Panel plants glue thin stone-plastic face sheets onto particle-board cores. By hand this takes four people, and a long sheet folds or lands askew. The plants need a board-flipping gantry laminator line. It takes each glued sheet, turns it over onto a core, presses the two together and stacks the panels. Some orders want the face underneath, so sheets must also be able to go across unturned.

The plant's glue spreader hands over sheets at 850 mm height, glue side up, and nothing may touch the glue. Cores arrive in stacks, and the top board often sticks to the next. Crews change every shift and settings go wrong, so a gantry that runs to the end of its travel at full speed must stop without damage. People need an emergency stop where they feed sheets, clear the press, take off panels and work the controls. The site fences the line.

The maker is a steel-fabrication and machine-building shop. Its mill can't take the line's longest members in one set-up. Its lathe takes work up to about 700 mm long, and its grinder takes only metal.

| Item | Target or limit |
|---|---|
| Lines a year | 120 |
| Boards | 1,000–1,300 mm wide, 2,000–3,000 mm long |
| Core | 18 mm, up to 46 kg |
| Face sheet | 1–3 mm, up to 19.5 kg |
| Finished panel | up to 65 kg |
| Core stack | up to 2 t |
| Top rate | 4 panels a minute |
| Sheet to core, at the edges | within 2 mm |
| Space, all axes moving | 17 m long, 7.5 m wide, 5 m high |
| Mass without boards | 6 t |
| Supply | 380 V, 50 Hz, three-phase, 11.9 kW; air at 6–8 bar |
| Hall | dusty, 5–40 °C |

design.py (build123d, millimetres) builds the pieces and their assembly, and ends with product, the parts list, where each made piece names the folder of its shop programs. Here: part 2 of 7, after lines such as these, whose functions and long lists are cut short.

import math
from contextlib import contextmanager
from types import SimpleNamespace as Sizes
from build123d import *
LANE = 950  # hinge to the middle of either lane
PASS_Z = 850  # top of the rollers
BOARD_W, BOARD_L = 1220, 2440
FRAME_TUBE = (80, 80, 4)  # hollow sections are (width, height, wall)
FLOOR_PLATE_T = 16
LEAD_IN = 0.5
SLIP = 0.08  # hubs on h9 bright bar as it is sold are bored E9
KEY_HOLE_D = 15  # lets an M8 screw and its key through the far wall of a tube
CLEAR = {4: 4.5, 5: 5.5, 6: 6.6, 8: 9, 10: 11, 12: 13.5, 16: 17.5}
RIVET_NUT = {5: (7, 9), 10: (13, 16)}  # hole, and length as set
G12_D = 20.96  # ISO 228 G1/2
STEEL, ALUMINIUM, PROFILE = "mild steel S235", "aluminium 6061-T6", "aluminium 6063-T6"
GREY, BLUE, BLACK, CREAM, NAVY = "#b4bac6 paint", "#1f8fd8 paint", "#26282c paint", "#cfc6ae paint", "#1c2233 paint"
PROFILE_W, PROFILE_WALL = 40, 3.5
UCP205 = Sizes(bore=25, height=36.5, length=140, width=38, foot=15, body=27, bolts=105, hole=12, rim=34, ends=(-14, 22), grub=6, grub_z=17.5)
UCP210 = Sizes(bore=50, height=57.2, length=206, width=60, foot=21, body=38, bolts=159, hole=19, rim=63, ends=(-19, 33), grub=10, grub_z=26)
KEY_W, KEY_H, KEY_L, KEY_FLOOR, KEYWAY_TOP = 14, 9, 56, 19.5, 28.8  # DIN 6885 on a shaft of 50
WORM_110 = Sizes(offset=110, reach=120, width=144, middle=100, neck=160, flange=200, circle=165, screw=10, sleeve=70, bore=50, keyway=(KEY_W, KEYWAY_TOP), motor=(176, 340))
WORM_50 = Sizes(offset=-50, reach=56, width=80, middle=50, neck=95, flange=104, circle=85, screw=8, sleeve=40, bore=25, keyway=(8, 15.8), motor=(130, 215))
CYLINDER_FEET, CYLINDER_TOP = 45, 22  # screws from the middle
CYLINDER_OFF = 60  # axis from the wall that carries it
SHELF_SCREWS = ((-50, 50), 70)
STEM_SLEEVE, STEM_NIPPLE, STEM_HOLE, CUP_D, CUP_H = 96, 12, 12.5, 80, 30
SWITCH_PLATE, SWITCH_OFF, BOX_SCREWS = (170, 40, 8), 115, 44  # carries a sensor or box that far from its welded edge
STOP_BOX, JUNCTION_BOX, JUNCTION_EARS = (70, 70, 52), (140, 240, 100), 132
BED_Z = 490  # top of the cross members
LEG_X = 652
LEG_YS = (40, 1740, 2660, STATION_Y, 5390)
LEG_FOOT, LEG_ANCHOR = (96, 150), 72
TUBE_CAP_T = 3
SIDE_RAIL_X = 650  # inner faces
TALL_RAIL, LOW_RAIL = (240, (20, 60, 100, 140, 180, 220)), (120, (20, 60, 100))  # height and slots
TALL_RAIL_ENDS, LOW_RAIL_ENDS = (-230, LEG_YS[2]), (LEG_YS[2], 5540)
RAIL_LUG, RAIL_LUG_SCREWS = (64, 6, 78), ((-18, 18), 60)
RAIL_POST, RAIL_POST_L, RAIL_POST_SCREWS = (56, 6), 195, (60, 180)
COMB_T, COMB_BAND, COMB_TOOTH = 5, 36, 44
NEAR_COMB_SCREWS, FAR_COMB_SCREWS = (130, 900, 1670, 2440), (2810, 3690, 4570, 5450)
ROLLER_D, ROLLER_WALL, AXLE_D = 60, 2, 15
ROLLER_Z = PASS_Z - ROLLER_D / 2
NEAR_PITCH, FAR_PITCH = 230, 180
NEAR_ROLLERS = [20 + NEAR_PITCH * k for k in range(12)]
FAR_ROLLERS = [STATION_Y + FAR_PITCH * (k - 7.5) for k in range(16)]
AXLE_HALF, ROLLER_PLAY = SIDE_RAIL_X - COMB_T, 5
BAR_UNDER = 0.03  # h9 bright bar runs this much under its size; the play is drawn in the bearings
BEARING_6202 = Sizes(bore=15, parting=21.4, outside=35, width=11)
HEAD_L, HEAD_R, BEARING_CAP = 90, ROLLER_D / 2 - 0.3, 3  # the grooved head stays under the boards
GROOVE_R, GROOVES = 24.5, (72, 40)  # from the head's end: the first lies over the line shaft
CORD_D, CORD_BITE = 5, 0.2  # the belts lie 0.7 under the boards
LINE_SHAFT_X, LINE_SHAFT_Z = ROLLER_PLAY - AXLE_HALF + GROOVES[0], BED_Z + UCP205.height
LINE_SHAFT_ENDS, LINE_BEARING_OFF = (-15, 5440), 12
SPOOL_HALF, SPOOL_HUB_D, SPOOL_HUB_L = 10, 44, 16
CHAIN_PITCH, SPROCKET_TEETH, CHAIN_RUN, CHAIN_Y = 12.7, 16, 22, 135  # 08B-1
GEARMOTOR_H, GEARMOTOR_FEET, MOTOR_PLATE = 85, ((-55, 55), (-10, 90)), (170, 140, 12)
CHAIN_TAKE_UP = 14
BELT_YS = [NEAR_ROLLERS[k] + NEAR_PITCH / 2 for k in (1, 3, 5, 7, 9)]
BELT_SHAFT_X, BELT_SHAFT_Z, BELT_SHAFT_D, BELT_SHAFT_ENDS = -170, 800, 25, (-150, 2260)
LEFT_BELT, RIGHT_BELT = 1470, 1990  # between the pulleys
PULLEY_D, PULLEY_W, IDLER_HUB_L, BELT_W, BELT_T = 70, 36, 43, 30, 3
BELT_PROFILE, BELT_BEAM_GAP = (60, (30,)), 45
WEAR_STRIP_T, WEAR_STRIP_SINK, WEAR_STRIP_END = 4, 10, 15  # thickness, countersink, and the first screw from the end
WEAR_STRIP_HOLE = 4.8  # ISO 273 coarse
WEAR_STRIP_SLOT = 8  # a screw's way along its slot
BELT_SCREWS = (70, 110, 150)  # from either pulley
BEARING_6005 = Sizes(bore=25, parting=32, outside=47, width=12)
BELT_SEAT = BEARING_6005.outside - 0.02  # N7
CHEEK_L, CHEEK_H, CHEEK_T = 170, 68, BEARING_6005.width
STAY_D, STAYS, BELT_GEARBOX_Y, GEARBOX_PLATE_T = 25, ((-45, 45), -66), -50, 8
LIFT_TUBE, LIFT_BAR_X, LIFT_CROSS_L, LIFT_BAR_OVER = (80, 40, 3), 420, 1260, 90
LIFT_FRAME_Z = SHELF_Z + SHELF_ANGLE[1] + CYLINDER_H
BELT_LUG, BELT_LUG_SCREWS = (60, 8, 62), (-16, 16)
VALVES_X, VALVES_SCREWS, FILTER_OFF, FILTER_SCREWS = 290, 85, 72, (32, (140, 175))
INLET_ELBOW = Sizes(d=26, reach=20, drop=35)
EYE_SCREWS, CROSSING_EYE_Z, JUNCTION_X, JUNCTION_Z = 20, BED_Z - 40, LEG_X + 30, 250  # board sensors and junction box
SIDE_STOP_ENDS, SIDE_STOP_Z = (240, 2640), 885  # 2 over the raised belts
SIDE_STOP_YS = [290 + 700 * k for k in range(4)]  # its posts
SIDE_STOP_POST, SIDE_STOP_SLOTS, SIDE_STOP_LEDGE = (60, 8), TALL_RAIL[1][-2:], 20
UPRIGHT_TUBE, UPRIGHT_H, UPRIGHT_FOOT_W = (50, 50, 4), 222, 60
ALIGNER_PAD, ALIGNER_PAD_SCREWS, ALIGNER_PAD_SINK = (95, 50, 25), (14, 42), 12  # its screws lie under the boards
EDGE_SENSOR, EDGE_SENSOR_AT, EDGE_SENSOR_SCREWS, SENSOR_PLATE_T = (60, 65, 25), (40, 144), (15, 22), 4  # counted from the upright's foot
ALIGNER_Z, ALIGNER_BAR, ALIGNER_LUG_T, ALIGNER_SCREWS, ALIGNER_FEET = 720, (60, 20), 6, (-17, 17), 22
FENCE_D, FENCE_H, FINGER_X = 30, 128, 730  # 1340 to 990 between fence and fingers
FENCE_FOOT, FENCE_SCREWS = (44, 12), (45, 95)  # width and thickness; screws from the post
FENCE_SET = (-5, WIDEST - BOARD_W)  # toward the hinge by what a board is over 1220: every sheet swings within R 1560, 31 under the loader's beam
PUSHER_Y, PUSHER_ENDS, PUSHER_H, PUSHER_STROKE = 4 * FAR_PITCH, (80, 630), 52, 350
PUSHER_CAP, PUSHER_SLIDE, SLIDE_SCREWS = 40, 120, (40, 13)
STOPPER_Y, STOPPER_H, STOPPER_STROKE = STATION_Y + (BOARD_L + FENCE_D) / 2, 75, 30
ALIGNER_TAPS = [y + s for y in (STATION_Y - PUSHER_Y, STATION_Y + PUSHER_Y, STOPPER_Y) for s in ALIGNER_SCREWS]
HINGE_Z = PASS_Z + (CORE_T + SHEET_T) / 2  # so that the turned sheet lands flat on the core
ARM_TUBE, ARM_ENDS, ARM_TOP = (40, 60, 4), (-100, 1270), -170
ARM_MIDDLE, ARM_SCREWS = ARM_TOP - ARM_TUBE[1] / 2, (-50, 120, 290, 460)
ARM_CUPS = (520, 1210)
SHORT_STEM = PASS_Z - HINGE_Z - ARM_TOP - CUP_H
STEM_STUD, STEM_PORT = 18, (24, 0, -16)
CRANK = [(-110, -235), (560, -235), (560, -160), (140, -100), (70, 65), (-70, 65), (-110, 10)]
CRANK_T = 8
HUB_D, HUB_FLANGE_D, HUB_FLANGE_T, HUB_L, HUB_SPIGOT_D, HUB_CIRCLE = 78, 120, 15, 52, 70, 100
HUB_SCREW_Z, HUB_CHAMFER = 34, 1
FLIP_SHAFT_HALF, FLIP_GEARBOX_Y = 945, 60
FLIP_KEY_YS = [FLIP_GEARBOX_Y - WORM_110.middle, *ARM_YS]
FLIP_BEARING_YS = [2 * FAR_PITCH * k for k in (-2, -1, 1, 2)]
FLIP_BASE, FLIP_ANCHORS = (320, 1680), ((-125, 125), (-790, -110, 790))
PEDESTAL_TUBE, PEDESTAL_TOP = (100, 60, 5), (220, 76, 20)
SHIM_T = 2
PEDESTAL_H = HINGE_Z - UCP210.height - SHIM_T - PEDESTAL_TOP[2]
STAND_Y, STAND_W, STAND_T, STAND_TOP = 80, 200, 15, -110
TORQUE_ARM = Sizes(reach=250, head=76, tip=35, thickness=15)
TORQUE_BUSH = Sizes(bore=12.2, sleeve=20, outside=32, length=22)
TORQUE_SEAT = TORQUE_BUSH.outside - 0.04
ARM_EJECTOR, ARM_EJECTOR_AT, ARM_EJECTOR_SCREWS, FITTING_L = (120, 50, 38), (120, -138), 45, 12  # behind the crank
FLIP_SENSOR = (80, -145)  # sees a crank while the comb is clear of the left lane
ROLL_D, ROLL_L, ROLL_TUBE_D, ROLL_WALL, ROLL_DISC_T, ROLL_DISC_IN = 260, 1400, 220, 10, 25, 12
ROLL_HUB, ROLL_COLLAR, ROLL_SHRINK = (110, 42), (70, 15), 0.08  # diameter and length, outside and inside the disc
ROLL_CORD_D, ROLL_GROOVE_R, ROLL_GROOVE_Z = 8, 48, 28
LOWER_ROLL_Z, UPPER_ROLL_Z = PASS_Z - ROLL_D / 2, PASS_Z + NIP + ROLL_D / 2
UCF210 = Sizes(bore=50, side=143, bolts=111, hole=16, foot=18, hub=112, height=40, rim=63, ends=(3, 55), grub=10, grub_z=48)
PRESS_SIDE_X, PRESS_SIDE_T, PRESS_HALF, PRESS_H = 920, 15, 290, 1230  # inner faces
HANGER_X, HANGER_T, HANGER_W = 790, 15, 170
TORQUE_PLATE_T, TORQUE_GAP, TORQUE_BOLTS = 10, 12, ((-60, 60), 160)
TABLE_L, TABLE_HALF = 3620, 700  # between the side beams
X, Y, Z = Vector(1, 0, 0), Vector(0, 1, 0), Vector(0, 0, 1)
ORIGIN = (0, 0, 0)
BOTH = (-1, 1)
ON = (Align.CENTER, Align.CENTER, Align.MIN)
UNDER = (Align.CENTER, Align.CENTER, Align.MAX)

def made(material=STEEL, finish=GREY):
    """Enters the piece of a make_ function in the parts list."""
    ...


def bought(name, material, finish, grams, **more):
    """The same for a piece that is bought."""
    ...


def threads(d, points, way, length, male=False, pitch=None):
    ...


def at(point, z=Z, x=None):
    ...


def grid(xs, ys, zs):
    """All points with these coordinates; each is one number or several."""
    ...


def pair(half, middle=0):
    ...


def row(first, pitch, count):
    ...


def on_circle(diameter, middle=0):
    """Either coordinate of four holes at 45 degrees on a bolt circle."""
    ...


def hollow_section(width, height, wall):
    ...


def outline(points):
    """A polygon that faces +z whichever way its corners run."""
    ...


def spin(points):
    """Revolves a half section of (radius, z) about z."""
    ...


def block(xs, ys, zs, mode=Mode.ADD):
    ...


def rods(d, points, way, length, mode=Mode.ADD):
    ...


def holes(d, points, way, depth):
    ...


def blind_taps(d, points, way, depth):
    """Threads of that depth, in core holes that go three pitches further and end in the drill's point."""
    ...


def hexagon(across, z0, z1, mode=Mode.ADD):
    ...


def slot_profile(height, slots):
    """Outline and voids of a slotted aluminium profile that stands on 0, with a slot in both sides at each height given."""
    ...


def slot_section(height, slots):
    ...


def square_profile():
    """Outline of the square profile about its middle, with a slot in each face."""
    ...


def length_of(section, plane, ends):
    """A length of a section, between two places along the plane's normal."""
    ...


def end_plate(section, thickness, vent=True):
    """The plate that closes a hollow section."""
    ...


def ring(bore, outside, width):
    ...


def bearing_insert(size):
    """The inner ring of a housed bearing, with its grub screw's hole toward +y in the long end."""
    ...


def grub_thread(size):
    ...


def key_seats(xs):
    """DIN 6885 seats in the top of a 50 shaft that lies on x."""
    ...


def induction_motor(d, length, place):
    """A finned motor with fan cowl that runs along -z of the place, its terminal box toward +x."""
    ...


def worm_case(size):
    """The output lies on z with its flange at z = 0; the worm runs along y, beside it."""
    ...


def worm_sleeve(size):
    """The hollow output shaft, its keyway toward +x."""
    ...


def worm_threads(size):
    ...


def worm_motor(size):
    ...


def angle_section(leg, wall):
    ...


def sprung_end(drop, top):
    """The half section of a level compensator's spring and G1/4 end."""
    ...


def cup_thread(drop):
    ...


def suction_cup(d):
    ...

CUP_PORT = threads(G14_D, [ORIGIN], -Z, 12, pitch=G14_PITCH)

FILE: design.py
@bought("emergency stop station IP65, box with two opening contacts, 24 V", "PC", "#e6c21e plastic", 170)
def make_stop_box():
    width, _, height = STOP_BOX
    with BuildPart() as case:
        Box(*STOP_BOX, align=ON)
        fillet(case.edges().filter_by(Axis.Z), 6)
        Box(2 * BOX_SCREWS + 14, width / 2, 4, align=ON)
        rods(30, [(0, 0, height)], Z, 10)
        holes(18, [(0, 0, height + 4)], Z, 6)
        holes(CLEAR[5], grid(pair(BOX_SCREWS), 0, 0), Z, 4)
    return case.part


JUNCTION_GLANDS = grid(row(-57, 19, 5), -JUNCTION_BOX[1] / 2, row(18, 18, 5))
JUNCTION_MOUTH, JUNCTION_GLAND_L = (50, -JUNCTION_BOX[1] / 2, 60), 20


@bought("junction box IP65 with 25 glands, conduit gland, terminals and fieldbus module of 16 inputs and 16 outputs, 24 V", "PC", "#c9cdd0 plastic", 1900)
def make_junction_box():
    width, height, depth = JUNCTION_BOX
    with BuildPart() as case:
        Box(*JUNCTION_BOX, align=ON)
        fillet(case.edges().filter_by(Axis.Z), 4)
        block(pair(width / 2 - 3), pair(height / 2 - 3), (depth, depth + 6))  # lid
        block(pair(BOX_SCREWS + 10), (0, JUNCTION_EARS + 10), (0, 4))
        rods(15, JUNCTION_GLANDS, -Y, JUNCTION_GLAND_L)
        rods(32, [JUNCTION_MOUTH], -Y, JUNCTION_GLAND_L)
        holes(CLEAR[5], grid(pair(BOX_SCREWS), JUNCTION_EARS, 0), Z, 4)
    return case.part


# ---- Roller lanes

@made()
def make_lane_leg():
    with BuildPart() as leg:
        length_of(hollow_section(*FRAME_TUBE), Plane.XY, (FLOOR_PLATE_T, BED_Z - FRAME_TUBE[1]))
    return leg.part


@made()
def make_leg_foot():
    width, length = LEG_FOOT
    with BuildPart() as foot:
        with BuildSketch():
            with Locations((0, (length - width) / 2)):
                RectangleRounded(width, length, 6)
        extrude(amount=FLOOR_PLATE_T)
        holes(CLEAR[16], grid(0, (0, LEG_ANCHOR), 0), Z, FLOOR_PLATE_T)  # the leg's vent, and the anchor
    return foot.part


CROSS_HALF = LEG_X + FRAME_TUBE[0] / 2
LINE_BEARING_BOLTS = (pair(UCP205.bolts / 2, LINE_SHAFT_X), LINE_BEARING_OFF)


@made()
def make_cross_member():
    half = FRAME_TUBE[1] / 2
    with BuildPart() as member:
        length_of(hollow_section(*FRAME_TUBE), Plane.YZ, pair(CROSS_HALF))
        holes(RIVET_NUT[10][0], grid(*LINE_BEARING_BOLTS, half), -Z, half)
        holes(RIVET_NUT[5][0], grid(pair(EYE_SCREWS), 0, half), -Z, half)
    return member.part


@made()
def make_front_member():
    half = FRAME_TUBE[1] / 2
    with BuildPart() as member:
        add(make_cross_member())
        holes(RIVET_NUT[5][0], grid(pair(VALVES_SCREWS, VALVES_X), 0, half), -Z, half)
    return member.part


@made()
def make_tube_cap():
    return end_plate(FRAME_TUBE, TUBE_CAP_T, vent=False)


def lug(size, ys, z):
    width, thickness, height = size
    with BuildPart() as plate:
        block((0, thickness), pair(width / 2), (0, height))
        fillet(plate.edges().filter_by(Axis.X).group_by(Axis.Z)[-1], 8)
        holes(CLEAR[8], grid(0, ys, z), X, thickness)
    return plate.part


@made()
def make_rail_lug():
    return lug(RAIL_LUG, *RAIL_LUG_SCREWS)


@made()
def make_rail_post():
    leg, wall = RAIL_POST
    with BuildPart() as post:
        length_of(angle_section(leg, wall), Plane.XY, (0, RAIL_POST_L))
        holes(CLEAR[8], grid(FILTER_SCREWS[0], 0, RAIL_POST_SCREWS), Y, wall)
        holes(5, grid(0, *FILTER_SCREWS), X, wall)
    return post.part


def side_rail(profile, ends, taps):
    with BuildPart() as rail:
        length_of(slot_section(*profile), Plane.YZ, ends)
        holes(8, [p for p in taps if ends[0] < p[0] < ends[1]], Y, PROFILE_W)
    return rail.part


def lug_taps(ys):
    return grid([y + s for y in ys for s in RAIL_LUG_SCREWS[0]], -PROFILE_W / 2, RAIL_LUG_SCREWS[1])


NEAR_COMB_TAPS = grid(NEAR_COMB_SCREWS, -PROFILE_W / 2, TALL_RAIL[1][-1])
SHELF_TAPS = grid([y + s for y in (BELT_YS[0], BELT_YS[-1]) for s in SHELF_SCREWS[0]], -PROFILE_W / 2, TALL_RAIL[1][3])


@made(PROFILE, "aluminium")
def make_drive_side_rail():
    posts = grid(SIDE_STOP_YS, -PROFILE_W / 2, SIDE_STOP_SLOTS)
    return side_rail(TALL_RAIL, TALL_RAIL_ENDS, NEAR_COMB_TAPS + SHELF_TAPS + posts + lug_taps(LEG_YS))


@made(PROFILE, "aluminium")
def make_free_side_rail():
    posts = grid([y - RAIL_POST[0] / 2 + FILTER_SCREWS[0] for y in LEG_YS[:2]], -PROFILE_W / 2, RAIL_POST_SCREWS)
    return side_rail(TALL_RAIL, TALL_RAIL_ENDS, NEAR_COMB_TAPS + SHELF_TAPS + posts + lug_taps(LEG_YS[2:]))


@made(PROFILE, "aluminium")
def make_low_side_rail():
    return side_rail(LOW_RAIL, LOW_RAIL_ENDS, grid([*FAR_COMB_SCREWS, *ALIGNER_TAPS], -PROFILE_W / 2, LOW_RAIL[1][-1]) + lug_taps(LEG_YS))


@bought("end cap for slotted profile 40 x 240", "PA6", "black plastic", 45)
def make_rail_cap():  # without the ribs that grip
    height, slots = TALL_RAIL
    with BuildPart() as cap:
        block((-4, 0), pair(PROFILE_W / 2), (0, height))
        fillet(cap.edges().filter_by(Axis.X), 3)
        for void in slot_profile(height, slots)[1][1::4]:
            extrude(Plane.YZ * outline(void), amount=12)
    return cap.part


def roller_comb(rollers, rail, screw_ys):
    """A band that is screwed along the rail's top slot, with a tooth for each roller."""
    slots = rail[1]
    low = BED_Z + slots[-1] - COMB_BAND / 2
    with BuildPart() as comb:
        with BuildSketch(Plane.YZ):
            with Locations(((rollers[0] + rollers[-1]) / 2, low)):
                Rectangle(rollers[-1] - rollers[0] + COMB_TOOTH, COMB_BAND, align=(Align.CENTER, Align.MIN))
            with Locations(*[(y, ROLLER_Z) for y in rollers]):
                Rectangle(COMB_TOOTH, ROLLER_Z - low, align=(Align.CENTER, Align.MAX))
                Circle(COMB_TOOTH / 2)
                Circle(CLEAR[8] / 2, mode=Mode.SUBTRACT)
            with Locations(*[(y, BED_Z + slots[-1]) for y in screw_ys]):
                Circle(CLEAR[8] / 2, mode=Mode.SUBTRACT)
        extrude(amount=COMB_T / 2, both=True)
    return comb.part


@made(finish=BLACK)
def make_near_roller_comb():
    return roller_comb(NEAR_ROLLERS, TALL_RAIL, NEAR_COMB_SCREWS)


@made(finish=BLACK)
def make_far_roller_comb():
    return roller_comb(FAR_ROLLERS, LOW_RAIL, [*FAR_COMB_SCREWS, *ALIGNER_TAPS])


ROLLER_HALF = AXLE_HALF - ROLLER_PLAY


def roller_axle(half):
    """With the inner rings of its two bearings, which the roller's maker locks on it."""
    with BuildPart() as axle:
        Cylinder(AXLE_D / 2, 2 * half)
        for side in BOTH:
            rods(BEARING_6202.parting, [(0, 0, side * (half - ROLLER_PLAY - BEARING_CAP))], Z * -side, BEARING_6202.width)
            blind_taps(8, [(0, 0, side * half)], Z * -side, 20)
    return axle.part


def axle_threads(half):
    return [t for side in BOTH for t in threads(8, [(0, 0, side * half)], Z * -side, 20)]


def bearing_cartridge(half, side, rim):
    """The half section of the bearing in a roller's end, from inside the shell to the end face."""
    bore, race, deep = AXLE_D / 2 + 0.5, BEARING_6202.parting / 2 + 0.05, BEARING_6202.width + 2 * BEARING_CAP
    near, far = pair(BEARING_6202.width / 2 + 0.1, deep / 2)
    return [(r, side * (half - ROLLER_PLAY - z)) for r, z in ((rim, deep), (bore, deep), (bore, far), (race, far), (race, near), (bore, near), (bore, 0))]


def roller_shell(half, headed):
    rim, inside, end = ROLLER_D / 2, ROLLER_D / 2 - ROLLER_WALL, half - ROLLER_PLAY
    left = [(inside, HEAD_L - end), (rim, HEAD_L - end)] if headed else [*bearing_cartridge(half, -1, inside), (rim, -end)]
    with BuildPart() as shell:
        spin([*left, (rim, end), *bearing_cartridge(half, 1, inside)[::-1]])
    return shell.part


def belt_groove(z, rim=ROLLER_D / 2):
    return [(rim, z - 5), (GROOVE_R, z - 3), (GROOVE_R, z + 3), (rim, z + 5)]


def roller_head(half):
    rim, neck, inside, wall = HEAD_R, GROOVE_R, GROOVE_R - BEARING_CAP, BEARING_CAP
    section = [(rim, 0), (rim, wall), (neck, wall)]
    for z in sorted(GROOVES):
        section += [(neck, z - 6.5), (rim, z - 6.5), *belt_groove(z, rim), (rim, z + 6.5), (neck, z + 6.5)]
    section += [(neck, HEAD_L - wall), (rim, HEAD_L - wall), (rim, HEAD_L), (inside, HEAD_L)]
    with BuildPart() as head:
        spin([(r, z + ROLLER_PLAY - half) for r, z in section] + bearing_cartridge(half, -1, inside))
    return head.part


LANE_ROLLER, OUTFEED_ROLLER = (f"conveyor roller 60 x {2 * half} with round belt head, sealed 6202 bearings and axle 15 tapped M8" for half in (AXLE_HALF, TABLE_HALF))
TABLE_ROLLER = f"conveyor roller 60 x {2 * TABLE_HALF} with sealed 6202 bearings and axle 15 tapped M8"


@bought(LANE_ROLLER, "steel", "steel", 1800, threads=axle_threads(AXLE_HALF))
def make_roller_axle():
    return roller_axle(AXLE_HALF)


@bought(LANE_ROLLER, "steel", "zinc steel", 3450)
def make_roller_tube():
    return roller_shell(AXLE_HALF, headed=True)


@bought(LANE_ROLLER, "PA6", "#e9e4d0 plastic", 120)
def make_roller_head():
    return roller_head(AXLE_HALF)


@made("steel C45", "steel")
def make_line_shaft():
    with BuildPart() as shaft:
        rods(UCP205.bore, [(0, 0, LINE_SHAFT_ENDS[0])], Z, LINE_SHAFT_ENDS[1] - LINE_SHAFT_ENDS[0])
    return shaft.part


def bored(d, z0, z1):
    """The half section of a bore from z1 back to z0, with a lead-in at each end."""
    return [(d / 2 + LEAD_IN, z1), (d / 2, z1 - LEAD_IN), (d / 2, z0 + LEAD_IN), (d / 2 + LEAD_IN, z0)]


SPOOL_SCREW = -SPOOL_HALF - SPOOL_HUB_L / 2


@made(ALUMINIUM, "#3b3d41 anodised aluminium")
def make_spool():
    rim, hub, back = ROLLER_D / 2, SPOOL_HUB_D / 2, -SPOOL_HALF - SPOOL_HUB_L
    with BuildPart() as spool:
        spin([(hub - LEAD_IN, back), (hub, back + LEAD_IN), (hub, -SPOOL_HALF), (rim, -SPOOL_HALF), *belt_groove(0), (rim, SPOOL_HALF - LEAD_IN), (rim - LEAD_IN, SPOOL_HALF), *bored(UCP205.bore + SLIP, back, SPOOL_HALF)])
        holes(6, [(0, 0, SPOOL_SCREW)], X, hub)
    return spool.part


def cord(path, d=CORD_D):
    with BuildPart() as belt:
        for edge in path.edges():
            with BuildSketch(Plane(edge @ 0, z_dir=edge % 0)):
                Circle(d / 2)
            sweep(path=edge)
    return belt.part


CORD_R = GROOVE_R + CORD_D / 2 - CORD_BITE


@bought("welded polyurethane cord 5 x 690, fitted at 10% stretch", "TPU", "#1d7a55 plastic", 17, flexible=True)
def make_quarter_turn_belt():
    rise, ease = ROLLER_Z - LINE_SHAFT_Z, 8
    with BuildLine() as path:
        ThreePointArc((0, -CORD_R, rise), (0, 0, rise + CORD_R), (0, CORD_R, rise))
        ThreePointArc((CORD_R, 0, 0), (0, 0, -CORD_R), (-CORD_R, 0, 0))
        for side in BOTH:
            upper, lower = Vector(0, side * CORD_R, rise - ease), Vector(side * CORD_R, 0, ease)
            run = (lower - upper).normalized() * ease
            TangentArc(upper + Z * ease, upper + run, tangent=-Z)
            Line(upper + run, lower - run)
            TangentArc(lower - Z * ease, lower - run, tangent=Z)
    return cord(path)


def slave_belt(pitch):
    with BuildLine(Plane.YZ) as path:
        CenterArc((0, 0), CORD_R, 90, 180)
        CenterArc((pitch, 0), CORD_R, -90, 180)
        for z in pair(CORD_R):
            Line((0, z), (pitch, z))
    return cord(path.line)


@bought("welded polyurethane cord 5 x 570, fitted at 10% stretch", "TPU", "#1d7a55 plastic", 14, flexible=True)
def make_long_slave_belt():
    return slave_belt(NEAR_PITCH)


@bought("welded polyurethane cord 5 x 480, fitted at 10% stretch", "TPU", "#1d7a55 plastic", 12, flexible=True)
def make_short_slave_belt():
    return slave_belt(FAR_PITCH)


@made()
def make_motor_plate():
    width, length, thickness = MOTOR_PLATE
    with BuildPart() as plate:
        with BuildSketch():
            with Locations((0, LEG_YS[0])):
                RectangleRounded(width, length, 8)
            with Locations(*grid(*GEARMOTOR_FEET, 0)):
                SlotCenterToCenter(CHAIN_TAKE_UP, CLEAR[8], mode=Mode.SUBTRACT)
        extrude(amount=thickness)
    return plate.part


LANE_MOTOR = (128, 205, at((0, -25, 0), Y, X))
GEARMOTOR = "helical geared motor on feet 0.4 kW 380 V 1.2 A, 10:1, 140 rpm"


@bought(GEARMOTOR, "aluminium", "#8b918c paint", 4200)
def make_lane_gearbox():
    """Its shaft lies on y, with y = 0 at the face of the first legs."""
    with BuildPart() as case:
        rods(116, [(0, -25, 0)], Y, 22)
        rods(92, [(0, -25, 0)], Y, 135)
        block(pair(40), (-22, 102), (-GEARMOTOR_H, 0))
        block(pair(68), (-22, 102), (-GEARMOTOR_H, 12 - GEARMOTOR_H))
        holes(25.1, [(0, 60, 0)], Y, 50)
        holes(70.2, [(0, 29.9, 0)], Y, 30.2)  # room of the output gear
        holes(CLEAR[8], grid(*GEARMOTOR_FEET, -GEARMOTOR_H), Z, 12)
        holes(17, grid(*GEARMOTOR_FEET, 12 - GEARMOTOR_H), Z, 2 * GEARMOTOR_H)
    return case.part


@bought(GEARMOTOR, "aluminium", "#5f7472 paint", 6000)
def make_lane_motor():
    return induction_motor(*LANE_MOTOR)


@bought(GEARMOTOR, "steel C45", "steel", 1200)
def make_lane_output():
    with BuildPart() as shaft:
        rods(70, [(0, 30, 0)], Y, 30)
        rods(25, [(0, 60, 0)], Y, 102)
    return shaft.part


SPROCKET_R = CHAIN_PITCH / 2 / math.sin(math.pi / SPROCKET_TEETH)
SPROCKET_SCREW_Z = 14


@bought("chain wheel 08B-1, 16 teeth, bored 25 with two M8 grub screws", "steel C45", "steel", 330, threads=threads(8, [(22.5, 0, SPROCKET_SCREW_Z)], -X, 10) + threads(8, [(0, 22.5, SPROCKET_SCREW_Z)], -Y, 10))
def make_sprocket():
    with BuildPart() as sprocket:
        with BuildSketch():
            Circle(SPROCKET_R + 2)
            with PolarLocations(SPROCKET_R + 3, SPROCKET_TEETH):
                SlotCenterToCenter(6, 8.7, mode=Mode.SUBTRACT)
        extrude(amount=3.6, both=True)
        Cylinder(22.5, 24, align=ON)
        holes(25, [(0, 0, -4)], Z, 28)
        for way in (X, Y):
            holes(8, [(0, 0, SPROCKET_SCREW_Z)], way, 23)
    return sprocket.part


@bought("drive chain 08B-1, 60 links", "steel", "blackened steel", 530)
def make_drive_chain():  # its plates are drawn as two bands
    apart, step_angle = CHAIN_RUN * CHAIN_PITCH, 360 / SPROCKET_TEETH
    wrap = [Vector(0, SPROCKET_R).rotate(Axis.Z, step_angle * k) for k in range(1, SPROCKET_TEETH // 2)]
    pins = grid(row(0, CHAIN_PITCH, CHAIN_RUN + 1), pair(SPROCKET_R), 0) + wrap + [Vector(apart, 0) - p for p in wrap]
    with BuildPart() as chain:
        with BuildSketch(Plane.XY.offset(4), Plane.XY.offset(-7)):
            with Locations((apart / 2, 0)):
                SlotCenterToCenter(apart, 2 * SPROCKET_R + 11.8)
                SlotCenterToCenter(apart, 2 * SPROCKET_R - 11.8, mode=Mode.SUBTRACT)
        extrude(amount=3)
        with Locations(*pins):
            Cylinder(4.25, 16)
    return chain.part


@bought("valve manifold, three 5/2 valves and one 5/3 with pressure centre, G1/4, each with a pressure regulator, with fieldbus node and 24 inputs, 24 V DC", "aluminium", "aluminium", 1100)
def make_valve_manifold():
    with BuildPart() as manifold:
        Box(2 * VALVES_SCREWS + 20, 60, 20, align=ON)
        with Locations((0, 0, 20)), GridLocations(30, 0, 4, 1):
            Box(24, 90, 32, align=ON)
        holes(CLEAR[5], grid(pair(VALVES_SCREWS), 0, 0), Z, 20)
    return manifold.part


@bought("diffuse photoelectric sensor, range set from 100 to 1000, 24 V PNP", "ABS", "black plastic", 45)
def make_board_sensor():
    with BuildPart() as eye:
        Box(2 * EYE_SCREWS + 14, 30, 4, align=ON)
        Box(20, 30, 50, align=ON)
        rods(14, [(0, 0, 50)], Z, 3)  # lens
        holes(CLEAR[5], grid(pair(EYE_SCREWS), 0, 0), Z, 4)
    return eye.part


AIR_IN, AIR_OUT = (Vector(p) for p in grid(-36, pair(22, FILTER_OFF), 85))
ELBOW_CORNER = AIR_IN - Y * INLET_ELBOW.reach


@bought("air filter and regulator G1/2 with venting shut-off valve, inlet elbow, gauge and bracket", "aluminium", "#e6e8ea plastic", 600)
def make_air_regulator():
    across, heights = FILTER_SCREWS
    with BuildPart() as regulator:
        block((-3, 0), pair(18, across), (70, heights[1] + 10))
        block((-3, 0), (across, FILTER_OFF + 18), (70, 105))
        block((-60, -3), pair(22, FILTER_OFF), (65, 105))
        rods(38, [(-36, FILTER_OFF, 8)], Z, 124)  # bowl and knob
        rods(36, [(-60, FILTER_OFF, 85)], -X, 18)  # gauge
        rods(G12_D, [AIR_IN], -Y, INLET_ELBOW.reach)
        rods(INLET_ELBOW.d, [ELBOW_CORNER - Z * INLET_ELBOW.drop], Z, INLET_ELBOW.drop + INLET_ELBOW.d / 2)
        holes(CLEAR[5], grid(0, across, heights), -X, 3)
    return regulator.part


# ---- Cross belts

@made(finish="#7d828c paint")
def make_lift_cross_tube():
    half = LIFT_TUBE[1] / 2
    with BuildPart() as tube:
        length_of(hollow_section(*LIFT_TUBE), Plane.YZ, pair(LIFT_CROSS_L / 2))
        holes(CLEAR[8], grid(pair(SIDE_RAIL_X - CYLINDER_OFF), pair(CYLINDER_TOP), -half), Z, half)
        holes(KEY_HOLE_D, grid(pair(SIDE_RAIL_X - CYLINDER_OFF), pair(CYLINDER_TOP), half), -Z, half)
    return tube.part


@made(finish="#7d828c paint")
def make_lift_bar():
    with BuildPart() as tube:
        length_of(hollow_section(*LIFT_TUBE), Plane.YZ, (BELT_YS[0] - LIFT_BAR_OVER, BELT_YS[-1] + LIFT_BAR_OVER))
    return tube.part


BELT_LUG_Z = LIFT_FRAME_Z + 2 * LIFT_TUBE[1]


@made(finish="#7d828c paint")
def make_belt_lug():
    return lug(BELT_LUG, BELT_LUG_SCREWS, BELT_SHAFT_Z - BELT_LUG_Z)


def belt_lug_xs(side):
    return pair(LIFT_BAR_X, side * LANE - BELT_SHAFT_X)


def belt_beam(side, length):
    """The beam under a belt that runs from the shaft at x = 0 to that side."""
    height, slots = BELT_PROFILE
    taps = [side * x for s in BELT_SCREWS for x in (s, length - s)] + [x + s for x in belt_lug_xs(side) for s in BELT_LUG_SCREWS]
    with BuildPart() as beam:
        length_of(slot_section(height, slots), Plane.YZ, sorted((side * BELT_BEAM_GAP, side * (length - BELT_BEAM_GAP))))
        holes(8, grid(taps, -PROFILE_W / 2, slots), Y, PROFILE_W)
        holes(4, [(side * length / 2 + x, 0, height) for x in wear_strip_screws(length)], -Z, PROFILE_WALL)
    return beam.part


@made(PROFILE, "aluminium")
def make_left_belt_beam():
    return belt_beam(-1, LEFT_BELT)


@made(PROFILE, "aluminium")
def make_right_belt_beam():
    return belt_beam(1, RIGHT_BELT)


def wear_strip_screws(length):
    reach = length / 2 - BELT_BEAM_GAP - WEAR_STRIP_END
    return row(-reach, reach / 2, 5)


def wear_strip_slots(length):
    xs = wear_strip_screws(length)
    return [x for x in xs if x != xs[len(xs) // 2]]


def wear_strip(length):
    """UHMW grade. The middle screw fixes it; the others stand in slots, backed off an eighth of a turn in their thread locker, so that it grows freely with warmth."""
    with BuildPart() as strip:
        with BuildSketch():
            Rectangle(length - 2 * BELT_BEAM_GAP, BELT_W)
            Circle(WEAR_STRIP_HOLE / 2, mode=Mode.SUBTRACT)
            with Locations(*grid(wear_strip_slots(length), 0, 0)):
                SlotCenterToCenter(WEAR_STRIP_SLOT, WEAR_STRIP_HOLE, mode=Mode.SUBTRACT)
        extrude(amount=WEAR_STRIP_T)
        mouths = strip.faces().sort_by(Axis.Z)[-1].inner_wires()
        chamfer(mouths.edges(), (WEAR_STRIP_SINK - WEAR_STRIP_HOLE) / 2)
    return strip.part


@made("HDPE", "white plastic")
def make_left_wear_strip():
    return wear_strip(LEFT_BELT)


@made("HDPE", "white plastic")
def make_right_wear_strip():
    return wear_strip(RIGHT_BELT)

@made(finish=BLACK)
def make_splice_plate():
    with BuildPart() as plate:
        with BuildSketch() as blank:
            Rectangle(2 * CHEEK_L, CHEEK_H)
            Rectangle(2 * STAYS[0][1] + 40, 20 - STAYS[1], align=(Align.CENTER, Align.MAX))
            fillet(blank.vertices(), 8)
        extrude(amount=CHEEK_T / 2, both=True)
        holes(BELT_SEAT, [(0, 0, -CHEEK_T / 2)], Z, CHEEK_T)
        holes(CLEAR[8], grid([side * s for side in BOTH for s in BELT_SCREWS], 0, -CHEEK_T / 2), Z, CHEEK_T)
        holes(CLEAR[10], grid(*STAYS, -CHEEK_T / 2), Z, CHEEK_T)
    return plate.part


@made(finish=BLACK)
def make_idler_plate():
    with BuildPart() as plate:
        with BuildSketch():
            with Locations((BELT_SCREWS[-1] / 2, 0)):
                SlotCenterToCenter(BELT_SCREWS[-1], CHEEK_H)
            with Locations(*[(s, 0) for s in BELT_SCREWS]):
                SlotCenterToCenter(12, CLEAR[8], mode=Mode.SUBTRACT)  # for tensioning the belt
        extrude(amount=CHEEK_T)
        holes(12, [ORIGIN], Z, CHEEK_T)
    return plate.part


BELT_BEARING = "6005-2RS deep groove ball bearing, sealed"


@bought(BELT_BEARING, "bearing steel 100Cr6", "bright steel", 20)
def make_belt_shaft_inner_ring():
    return ring(BEARING_6005.bore + BAR_UNDER, BEARING_6005.parting, BEARING_6005.width)


@bought(BELT_BEARING, "bearing steel 100Cr6", "bright steel", 60)
def make_belt_shaft_outer_ring():
    return ring(BEARING_6005.parting + 0.1, BEARING_6005.outside, BEARING_6005.width)


PULLEY_EDGE = (PROFILE_W - PULLEY_W) / 2
PULLEY_CROWN = [(PULLEY_D / 2 - fall, PULLEY_EDGE + z) for fall, z in ((LEAD_IN, 0), (0, 10), (0, PULLEY_W - 10), (LEAD_IN, PULLEY_W))]


@made(ALUMINIUM, "#26282c anodised aluminium")
def make_belt_pulley():
    rim, boss, front = PULLEY_D / 2, BEARING_6005.parting / 2 - 0.5, PULLEY_EDGE + PULLEY_W
    with BuildPart() as pulley:
        spin([(boss, 0), (boss, PULLEY_EDGE), *PULLEY_CROWN, *bored(BELT_SHAFT_D + SLIP, 0, front)])
        holes(8, [(0, 0, PROFILE_W / 2)], X, rim)
    return pulley.part


IDLER = "crowned flat belt idler 70 x 36 with sealed bearings, bore 12"


@bought(IDLER, "steel", "bright steel", 70)
def make_idler_hub():
    with BuildPart() as hub:
        spin([(6.05, 0), (10, 0), (10, 10), (16, 10), (16, 30), (10, 30), (10, IDLER_HUB_L), (6.05, IDLER_HUB_L)])
    return hub.part


@bought(IDLER, "aluminium", "#26282c anodised aluminium", 380)
def make_idler_rim():
    with BuildPart() as rim:
        spin([(0, PULLEY_EDGE), *PULLEY_CROWN, (0, PULLEY_EDGE + PULLEY_W)])
        holes(20.1, [ORIGIN], Z, PROFILE_W)
        holes(32.1, [(0, 0, 9.9)], Z, 20.2)
    return rim.part


def flat_belt(length):
    """Its stretch gives 180 N a strand, so that it pulls 230 N where a board needs 50."""
    with BuildPart() as belt:
        with BuildSketch(Plane.XZ):
            SlotCenterToCenter(length, PULLEY_D + 2 * BELT_T)
            SlotCenterToCenter(length, PULLEY_D - 2 * CORD_BITE, mode=Mode.SUBTRACT)
        extrude(amount=BELT_W / 2, both=True)
    return belt.part


@bought("welded polyurethane flat belt 30 x 3 x 3050, fitted at 4% stretch", "TPU", "#c6ccd6 plastic", 340, flexible=True)
def make_left_cross_belt():
    return flat_belt(LEFT_BELT)


@bought("welded polyurethane flat belt 30 x 3 x 4050, fitted at 4% stretch", "TPU", "#c6ccd6 plastic", 450, flexible=True)
def make_right_cross_belt():
    return flat_belt(RIGHT_BELT)


BELT_KEY = Sizes(width=8, height=7, length=50, floor=8.5, x=BELT_GEARBOX_Y - WORM_50.middle)  # DIN 6885 on a shaft of 25


@bought("DIN 6885 key 8 x 7 x 50, round ends", "steel C45", "steel", 21)
def make_belt_key():
    with BuildPart() as key:
        with BuildSketch(Plane.XY.offset(BELT_KEY.floor)):
            with Locations((BELT_KEY.x, 0)):
                SlotOverall(BELT_KEY.length, BELT_KEY.width)
        extrude(amount=BELT_KEY.height)
    return key.part


@made("steel C45", "steel")
def make_belt_shaft():
    with BuildPart() as shaft:
        rods(BELT_SHAFT_D, [(BELT_SHAFT_ENDS[0], 0, 0)], X, BELT_SHAFT_ENDS[1] - BELT_SHAFT_ENDS[0])
        add(make_belt_key(), mode=Mode.SUBTRACT)
    return shaft.part


STAY_L = BELT_YS[0] - CHEEK_T / 2 - BELT_GEARBOX_Y - GEARBOX_PLATE_T


@made()
def make_gearbox_stay():
    with BuildPart() as stay:
        Cylinder(STAY_D / 2, STAY_L, align=ON)
        blind_taps(10, [(0, 0, STAY_L)], -Z, 22)
    return stay.part


@made()
def make_gearbox_plate():
    with BuildPart() as plate:
        block(pair(STAYS[0][1] + 20), (STAYS[1] - 20, 44), (-GEARBOX_PLATE_T, 0))
        fillet(plate.edges().filter_by(Axis.Z), 10)
        holes(BELT_SHAFT_D + 10, [ORIGIN], -Z, GEARBOX_PLATE_T)
        holes(CLEAR[8], grid(on_circle(WORM_50.circle), on_circle(WORM_50.circle), 0), -Z, GEARBOX_PLATE_T)
    return plate.part


SMALL_WORM = "worm gearbox size 50, 15:1, hollow shaft, with motor 0.37 kW 380 V 1.1 A 1400 rpm"


@bought(SMALL_WORM, "aluminium", "#d3d8de paint", 2900, threads=worm_threads(WORM_50))
def make_small_worm_gearbox():
    return worm_case(WORM_50)


@bought(SMALL_WORM, "steel C45", "steel", 900)
def make_small_worm_output():
    return worm_sleeve(WORM_50)


@bought(SMALL_WORM, "aluminium", "#d3d8de paint", 6000)
def make_belt_motor():
    return worm_motor(WORM_50)


@made(PROFILE, "#ddd5ca anodised aluminium")
def make_side_stop_bar():
    with BuildPart() as bar:
        length_of(outline(square_profile()), Plane.YZ, SIDE_STOP_ENDS)
        holes(8, grid(SIDE_STOP_YS, -PROFILE_W / 2, 0), Y, PROFILE_W)
    return bar.part


SIDE_STOP_SCREWS = [BED_Z + z for z in SIDE_STOP_SLOTS]


@made(finish=BLACK)
def make_side_stop_post():
    width, thickness = SIDE_STOP_POST
    with BuildPart() as post:
        block((-thickness, 0), pair(width / 2), (SIDE_STOP_SCREWS[0] - PROFILE_W / 2, SIDE_STOP_Z + PROFILE_W / 2))
        fillet(post.edges().filter_by(Axis.X), 8)
        holes(CLEAR[8], grid(0, 0, [*SIDE_STOP_SCREWS, SIDE_STOP_Z]), -X, thickness)
    return post.part


@made(finish=BLACK)
def make_side_stop_ledge():
    """Carries the bar, and stops a thin sheet that sags under it."""
    with BuildPart() as ledge:
        block((0, PROFILE_W), pair(SIDE_STOP_POST[0] / 2 - 5), (-SIDE_STOP_LEDGE, 0))
    return ledge.part


# ---- Side pushers and end stops

ALIGNER_HALF = AXLE_HALF - ALIGNER_LUG_T
ALIGNER_TOP = ALIGNER_Z + ALIGNER_BAR[1] / 2
PUSHER_CAPS = (PUSHER_ENDS[0] + PUSHER_CAP / 2, PUSHER_ENDS[1] - PUSHER_CAP / 2)
PUSHER_HOLES, STOPPER_HOLES = (grid(xs, pair(ALIGNER_FEET), 0) for xs in (PUSHER_CAPS, pair(ALIGNER_FEET)))
SLIDE_X = PUSHER_ENDS[1] - PUSHER_CAP - PUSHER_SLIDE / 2
SLIDE_HOLES = grid(pair(SLIDE_SCREWS[0], SLIDE_X), pair(SLIDE_SCREWS[1]), PUSHER_H)
FINGER_AXIS = FINGER_X + FENCE_D / 2
FENCE_X = -(BOARD_W + FENCE_D) / 2 - 0.3


@made(ALUMINIUM, "aluminium")
def make_aligner_bar():
    width, height = ALIGNER_BAR
    with BuildPart() as bar:
        Box(2 * ALIGNER_HALF, width, height, align=UNDER)
        holes(6, PUSHER_HOLES + STOPPER_HOLES, -Z, height)
        holes(8, grid([FENCE_X + x for x in FENCE_SCREWS], 0, 0), -Z, height)
        for side in BOTH:
            blind_taps(8, grid(side * ALIGNER_HALF, ALIGNER_SCREWS, -height / 2), X * -side, 20)
    return bar.part


@made(finish=BLACK)
def make_aligner_lug():
    low = BED_Z + LOW_RAIL[1][-1]
    with BuildPart() as plate:
        block((0, ALIGNER_LUG_T), pair(ALIGNER_BAR[0] / 2), (low - COMB_BAND / 2, ALIGNER_TOP))
        fillet(plate.edges().filter_by(Axis.X), 5)
        holes(CLEAR[8], grid(0, ALIGNER_SCREWS, (low, ALIGNER_Z)), X, ALIGNER_LUG_T)
    return plate.part


@made(finish="zinc steel")
def make_fence_post():
    with BuildPart() as post:
        rods(FENCE_D, [(0, 0, FENCE_FOOT[1])], Z, FENCE_H - FENCE_FOOT[1])
    return post.part


@made(finish="zinc steel")
def make_fence_foot():
    """It slides under two screws, to suit the boards' width and to bring sheet and core into register."""
    width, thickness = FENCE_FOOT
    first, last = (screw + shift for screw, shift in zip(FENCE_SCREWS, FENCE_SET))
    with BuildPart() as foot:
        with BuildSketch():
            SlotCenterPoint((last / 2, 0), (0, 0), width)
            with Locations(((first + last) / 2, 0)):
                SlotOverall(last - first + 8, CLEAR[8], mode=Mode.SUBTRACT)
        extrude(amount=thickness)
    return foot.part


@made(finish="zinc steel")
def make_pusher_finger():
    """Round, so that a board's corner slides past it."""
    with BuildPart() as finger:
        Cylinder(FENCE_D / 2, FENCE_H - PUSHER_H - FENCE_FOOT[1], align=ON)
    return finger.part


def slide_foot(reach, width):
    thickness = FENCE_FOOT[1]
    with BuildPart() as foot:
        block((SLIDE_X - PUSHER_SLIDE / 2, reach + width / 2), pair(width / 2), (PUSHER_H, PUSHER_H + thickness))
        fillet(foot.edges().filter_by(Axis.Z), 8)
        holes(CLEAR[6], SLIDE_HOLES, Z, thickness)
    return foot.part


@made(finish="zinc steel")
def make_pusher_foot():
    return slide_foot(FINGER_AXIS, FENCE_FOOT[0])


UPRIGHT_X = FINGER_X + ALIGNER_PAD[2] + UPRIGHT_TUBE[0] / 2
EDGE_SENSOR_HOLES = grid(EDGE_SENSOR_SCREWS[0], pair(EDGE_SENSOR_SCREWS[1]), 0)


@made(finish=NAVY)
def make_upright_foot():
    return slide_foot(UPRIGHT_X, UPRIGHT_FOOT_W)


@made(finish=NAVY)
def make_aligner_upright():
    with BuildPart() as upright:
        length_of(hollow_section(*UPRIGHT_TUBE), Plane.XY, (0, UPRIGHT_H))
        holes(5, grid(0, 0, ALIGNER_PAD_SCREWS), -X, UPRIGHT_TUBE[0])
    return upright.part


@made(finish=NAVY)
def make_upright_cap():
    return end_plate(UPRIGHT_TUBE, TUBE_CAP_T, vent=False)


@made("acetal (POM)", "white plastic")
def make_aligner_pad():
    height, width, thickness = ALIGNER_PAD
    with BuildPart() as pad:
        block((0, height), pair(width / 2), (0, thickness))
        with Locations(*grid(ALIGNER_PAD_SCREWS, 0, thickness)):
            CounterSinkHole(CLEAR[5] / 2, ALIGNER_PAD_SINK / 2, counter_sink_angle=90)
    return pad.part


@made(finish=NAVY)
def make_sensor_plate():
    length, height, _ = EDGE_SENSOR
    with BuildPart() as plate:
        block((-EDGE_SENSOR_AT[0], length / 2), pair(height / 2), (-SENSOR_PLATE_T, 0))
        fillet(plate.edges().filter_by(Axis.Z), 5)
        holes(4, EDGE_SENSOR_HOLES, -Z, SENSOR_PLATE_T)
    return plate.part


@bought("diffuse photoelectric sensor, range set up to 2000, 24 V PNP", "ABS", "#7d828c plastic", 110)
def make_edge_sensor():
    """Looks across the lane above the boards: the pushers close only once the sheet lies flat."""
    length, _, thickness = EDGE_SENSOR
    with BuildPart() as sensor:
        Box(*EDGE_SENSOR, align=ON)
        fillet(sensor.edges().filter_by(Axis.Z), 5)
        rods(18, grid(-length / 2, pair(12), thickness / 2), -X, 2)  # lenses
        holes(CLEAR[4], EDGE_SENSOR_HOLES, Z, thickness)
    return sensor.part


PUSHER = "rodless air cylinder 25 x 350 with ball guide for 90 N m, flow controls and reed switches, 295 N at 6 bar"
PUSHER_BARREL, PUSHER_BORE_Z = 34, 16


@bought(PUSHER, "aluminium", "aluminium", 2300)
def make_pusher_body():
    """The finger's 295 N, 85 above the guide, ask 25 N m of it."""
    run = (PUSHER_ENDS[0] + PUSHER_CAP, PUSHER_ENDS[1] - PUSHER_CAP)
    with BuildPart() as body:
        block(PUSHER_ENDS, pair(30), (0, PUSHER_BARREL))
        holes(25, [(run[0], 0, PUSHER_BORE_Z)], X, run[1] - run[0])
        block(run, pair(4.05), (PUSHER_BORE_Z, PUSHER_BARREL), Mode.SUBTRACT)  # without its sealing band
        holes(CLEAR[6], PUSHER_HOLES, Z, PUSHER_BARREL)
    return body.part


@bought(PUSHER, "steel", "bright steel", 900, threads=threads(6, SLIDE_HOLES, -Z, 12))
def make_pusher_ram():
    along = pair(PUSHER_SLIDE / 2, SLIDE_X)
    with BuildPart() as ram:
        block(along, pair(30), (PUSHER_BARREL + 0.05, PUSHER_H))
        block(along, pair(4), (PUSHER_BORE_Z, PUSHER_H))
        rods(24.9, [(along[0], 0, PUSHER_BORE_Z)], X, PUSHER_SLIDE)
        holes(6, SLIDE_HOLES, -Z, 12)
    return ram.part


STOPPER = "stopper air cylinder 40 x 30 with reed switch, 750 N at 6 bar"


@bought(STOPPER, "aluminium", "aluminium", 500)
def make_stopper_body():
    with BuildPart() as body:
        Box(58, 58, STOPPER_H, align=ON)
        holes(40, [(0, 0, 8)], Z, STOPPER_STROKE + 12)
        holes(FENCE_D + 0.1, [(0, 0, 8)], Z, STOPPER_H)
        holes(CLEAR[6], STOPPER_HOLES, Z, STOPPER_H)
    return body.part


@bought(STOPPER, "steel", "bright steel", 620)
def make_stopper_ram():
    with BuildPart() as ram:
        rods(39.9, [(0, 0, 8)], Z, 12)
        rods(FENCE_D, [(0, 0, 8)], Z, PASS_Z - ALIGNER_TOP - 14)
    return ram.part


# ---- Flip comb

@made()
def make_flip_base():
    with BuildPart() as base:
        with BuildSketch():
            RectangleRounded(*FLIP_BASE, 10)
        extrude(amount=FLOOR_PLATE_T)
        holes(CLEAR[16], grid(*FLIP_ANCHORS, 0) + grid(0, FLIP_BEARING_YS, 0), Z, FLOOR_PLATE_T)  # anchors, and the pedestals' vents
    return base.part


@made()
def make_pedestal():
    with BuildPart() as pedestal:
        length_of(hollow_section(*PEDESTAL_TUBE), Plane.XY, (FLOOR_PLATE_T, PEDESTAL_H))
    return pedestal.part


@made()
def make_pedestal_top():
    length, width, thickness = PEDESTAL_TOP
    with BuildPart() as top:
        with BuildSketch():
            RectangleRounded(length, width, 6)
        extrude(amount=thickness)
        holes(16, grid(pair(UCP210.bolts / 2), 0, 0), Z, thickness)
    return top.part


@made()
def make_gearbox_stand():
    with BuildPart() as stand:
        block(pair(STAND_W / 2), (FLOOR_PLATE_T - HINGE_Z, STAND_TOP), (0, STAND_T))
        fillet(stand.edges().filter_by(Axis.Z).group_by(Axis.Y)[-1], 20)
        holes(CLEAR[12], [(0, -TORQUE_ARM.reach, 0)], Z, STAND_T)
        holes(12, [(-FLIP_SENSOR[0], FLIP_SENSOR[1], 0)], Z, STAND_T)
    return stand.part


@made()
def make_torque_arm():
    """The gearbox rides on the shaft, and only its torque goes to the stand: 4 kN at the bush."""
    head, tip, reach, thickness = TORQUE_ARM.head, TORQUE_ARM.tip, TORQUE_ARM.reach, TORQUE_ARM.thickness
    side = [(tip, -reach - tip), (head, -head), (head, head)]
    with BuildPart() as arm:
        with BuildSketch() as blank:
            Polygon(*side, *[(-x, y) for x, y in side[::-1]], align=None)
            fillet(blank.vertices(), 15)
        extrude(amount=thickness)
        holes(WORM_110.bore + 10, [ORIGIN], Z, thickness)
        holes(CLEAR[10], grid(on_circle(WORM_110.circle), on_circle(WORM_110.circle), 0), Z, thickness)
        holes(TORQUE_SEAT, [(0, -reach, 0)], Z, thickness)
        holes(CLEAR[8], grid(0, (50 - reach, 130 - reach), 0), Z, thickness)  # hold it for boring
    return arm.part


@bought("bonded torque arm bush 12 x 32 x 22 with steel sleeves", "steel", "blackened steel", 60)
def make_torque_bush():  # its rubber is drawn as one with the sleeves
    start = STAND_Y - FLIP_GEARBOX_Y - TORQUE_BUSH.length
    with BuildPart() as bush:
        Cylinder(TORQUE_BUSH.outside / 2, TORQUE_ARM.thickness, align=ON)
        chamfer(bush.edges().filter_by(GeomType.CIRCLE), LEAD_IN)
        rods(TORQUE_BUSH.sleeve, [(0, 0, start)], Z, TORQUE_BUSH.length)
        holes(TORQUE_BUSH.bore, [(0, 0, start)], Z, TORQUE_BUSH.length)
    return bush.part


@bought("shim pack for a size 210 pillow block, leaves of 0.1 to 1", "stainless steel 304", "steel", 185)
def make_shim_pack():
    """Made up at each pedestal until the shaft turns freely."""
    with BuildPart() as shim:
        Box(UCP210.length, UCP210.width, SHIM_T, align=ON)
        holes(UCP210.hole, grid(pair(UCP210.bolts / 2), 0, 0), Z, SHIM_T)
    return shim.part


@made("steel C45", "steel")
def make_flip_shaft():
    with BuildPart() as shaft:
        rods(UCP210.bore, [(-FLIP_SHAFT_HALF, 0, 0)], X, 2 * FLIP_SHAFT_HALF)
        key_seats(FLIP_KEY_YS)
    return shaft.part


@made("steel C45", GREY)
def make_arm_hub():
    bore, spigot, rim, boss, nose, edge = (UCP210.bore + SLIP) / 2, HUB_SPIGOT_D / 2, HUB_FLANGE_D / 2, HUB_D / 2, -CRANK_T, HUB_CHAMFER
    with BuildPart() as hub:
        spin([(bore + edge, nose), (spigot - edge, nose), (spigot, nose + edge), (spigot, 0), (rim, 0), (rim, HUB_FLANGE_T - edge), (rim - edge, HUB_FLANGE_T), (boss, HUB_FLANGE_T), (boss, HUB_L - edge), (boss - edge, HUB_L), (bore + edge, HUB_L), (bore, HUB_L - edge), (bore, nose + edge)])
        block((0, KEYWAY_TOP), pair(KEY_W / 2), (nose, HUB_L), Mode.SUBTRACT)
        holes(10, grid(on_circle(HUB_CIRCLE), on_circle(HUB_CIRCLE), 0), Z, HUB_FLANGE_T)
        holes(10, [(0, 0, HUB_SCREW_Z)], X, boss)
    return hub.part


@made()
def make_arm_crank():
    with BuildPart() as crank:
        with BuildSketch() as blank:
            Polygon(*CRANK, align=None)
            fillet(blank.vertices(), 12)
        extrude(amount=-CRANK_T)
        holes(HUB_SPIGOT_D + 0.5, [ORIGIN], -Z, CRANK_T)
        holes(CLEAR[10], grid(on_circle(HUB_CIRCLE), on_circle(HUB_CIRCLE), 0), -Z, CRANK_T)
        holes(8, grid(ARM_SCREWS, ARM_MIDDLE, 0), -Z, CRANK_T)
        holes(5, grid(pair(ARM_EJECTOR_SCREWS, ARM_EJECTOR_AT[0]), ARM_EJECTOR_AT[1], 0), -Z, CRANK_T)
    return crank.part


@made(PROFILE)
def make_flip_arm():
    width, height, _ = ARM_TUBE
    with BuildPart() as arm:
        length_of(hollow_section(*ARM_TUBE), Plane.YZ, ARM_ENDS)
        holes(RIVET_NUT[10][0], grid(ARM_CUPS, 0, 0), Z, height)
        holes(CLEAR[8], grid(ARM_SCREWS, 0, 0), -Y, width)
        holes(KEY_HOLE_D, grid(ARM_SCREWS, 0, 0), Y, width)
    return arm.part


@bought("ribbed end plug for tube 60 x 40", "HDPE", "#9aa0aa plastic", 17)
def make_arm_plug():  # without the ribs that grip
    width, height, wall = ARM_TUBE
    with BuildPart() as plug:
        with BuildSketch(Plane.YZ):
            RectangleRounded(width, height, 2 * wall)
        extrude(amount=5)
        length_of(hollow_section(width - 2 * wall, height - 2 * wall, wall / 2), Plane.YZ, (-15, 0))
    return plug.part


@bought("level compensator with M10 stud and side port, G1/4", "brass", "nickel", 190, threads=threads(10, [ORIGIN], Z, STEM_STUD, True) + cup_thread(SHORT_STEM))
def make_short_stem():
    reach, _, level = STEM_PORT
    with BuildPart() as stem:
        spin([(0, STEM_STUD), (5, STEM_STUD), (5, 0), (6, 0), *sprung_end(SHORT_STEM, 2 * level)])
        hexagon(22, level - 12, 0)
        rods(13, [(0, 0, level)], X, reach)
        holes(5, [(0, 0, level)], X, reach)
        holes(5, [(0, 0, level + 4)], -Z, SHORT_STEM)
    return stem.part


@bought("compact vacuum ejector with 24 V valves, check valve, filter and vacuum switch", "aluminium", "aluminium", 350)
def make_arm_ejector():
    length, _, thickness = ARM_EJECTOR
    with BuildPart() as ejector:
        Box(*ARM_EJECTOR, align=ON)
        chamfer(ejector.edges().filter_by(Axis.X), 3)
        for side in BOTH:  # air and vacuum fittings
            rods(14, [(side * length / 2, 0, thickness / 2)], X * side, FITTING_L)
        holes(CLEAR[5], grid(pair(ARM_EJECTOR_SCREWS), 0, 0), Z, thickness)
    return ejector.part


@bought("nitrile suction cup 80 with G1/4 insert, 170 N", "rubber NBR", "#27407a rubber", 55, threads=CUP_PORT)
def make_arm_cup():
    return suction_cup(CUP_D)


# ---- Roll press

@made("structural steel S355")
def make_roll_tube():
    """Cold-drawn cylinder tube to EN 10305-1, sold with its bore honed to 200 H8."""
    return ring(ROLL_TUBE_D - 2 * ROLL_WALL, ROLL_TUBE_D, ROLL_L)


@made("rubber NBR", "black rubber")
def make_roll_sleeve():  # moulded to size in place of grinding, as the roll is twice the lathe's length and the grinder takes no rubber
    """Vulcanised onto the welded core, which lies in the mould on its own journals, so that the cover runs true to them."""
    return ring(ROLL_TUBE_D, ROLL_D, ROLL_L)


ROLL_GROOVE = [(r, ROLL_GROOVE_Z + z) for r, z in ((ROLL_HUB[0] / 2, -6), (ROLL_GROOVE_R, -3), (ROLL_GROOVE_R, 3), (ROLL_HUB[0] / 2, 6))]


@made("structural steel S355")
def make_roll_disc():
    """Its hub is shrunk on and takes the shaft's 510 N m (42 MPa); the weld lies at the inner collar, where the shaft hardly bends."""
    rim, hub, collar = ROLL_TUBE_D / 2 - ROLL_WALL - 0.05, ROLL_HUB[0] / 2, ROLL_COLLAR[0] / 2
    front, back, end = ROLL_HUB[1], -ROLL_DISC_T, -ROLL_DISC_T - ROLL_COLLAR[1]
    with BuildPart() as disc:
        spin([(collar, end), (collar, back), (rim - 1, back), (rim, back + 1), (rim, 0), (hub, 0), *ROLL_GROOVE, (hub, front - 1), (hub - 1, front), *bored(UCF210.bore - ROLL_SHRINK, end, front)])
    return disc.part

@bought("welded polyurethane cord 8 x 840, fitted at 10% stretch", "TPU", "#1d7a55 plastic", 52, flexible=True)
def make_crossed_belt():
    """Keeps the upper roll at the lower one's speed, and stretches with the gap."""
    rise, radius = UPPER_ROLL_Z - LOWER_ROLL_Z, ROLL_GROOVE_R + ROLL_CORD_D / 2 - CORD_BITE
    lean = math.asin(2 * radius / rise)
    y, z = radius * math.cos(lean), radius * math.sin(lean)
    with BuildLine() as path:
        ThreePointArc((0, -y, z), (0, 0, -radius), (0, y, z))
        ThreePointArc((0, -y, rise - z), (0, 0, rise + radius), (0, y, rise - z))
        for side in BOTH:
            lower, upper = Vector(0, side * y, z), Vector(0, -side * y, rise - z)
            Spline(lower, (side * (ROLL_CORD_D / 2 + 0.5), 0, rise / 2), upper, tangents=[upper - lower] * 2)
    return cord(path, ROLL_CORD_D)


PRESS_OUTSIDE = PRESS_SIDE_X + PRESS_SIDE_T
PRESS_GEARBOX_X = -PRESS_OUTSIDE - TORQUE_GAP - TORQUE_PLATE_T
PRESS_KEY_X = PRESS_GEARBOX_X - WORM_110.middle


@made("structural steel S355", "steel")
def make_lower_roll_shaft():
    start = PRESS_KEY_X - WORM_110.width / 2
    with BuildPart() as shaft:
        rods(UCF210.bore, [(start, 0, 0)], X, PRESS_SIDE_X - start)
        key_seats([PRESS_KEY_X])
    return shaft.part


@made("structural steel S355", "steel")
def make_upper_roll_shaft():
    half = HANGER_X - UCF210.ends[0]
    with BuildPart() as shaft:
        rods(UCF210.bore, [(-half, 0, 0)], X, 2 * half)
    return shaft.part


@bought("UCF210 housed bearing, sealed", "cast iron", "#2c4f86 paint", 2150)
def make_flange_bearing():
    with BuildPart() as housing:
        with BuildSketch():
            RectangleRounded(UCF210.side, UCF210.side, 16)
        extrude(amount=UCF210.foot)
        Cylinder(UCF210.hub / 2, UCF210.height, align=ON)
        holes(UCF210.rim + 0.1, [ORIGIN], Z, UCF210.height)
        holes(UCF210.hole, grid(pair(UCF210.bolts / 2), pair(UCF210.bolts / 2), 0), Z, UCF210.foot)
    return housing.part


@bought("UCF210 housed bearing, sealed", "bearing steel 100Cr6", "bright steel", 351, threads=grub_thread(UCF210))
def make_flange_bearing_ring():
    return bearing_insert(UCF210)
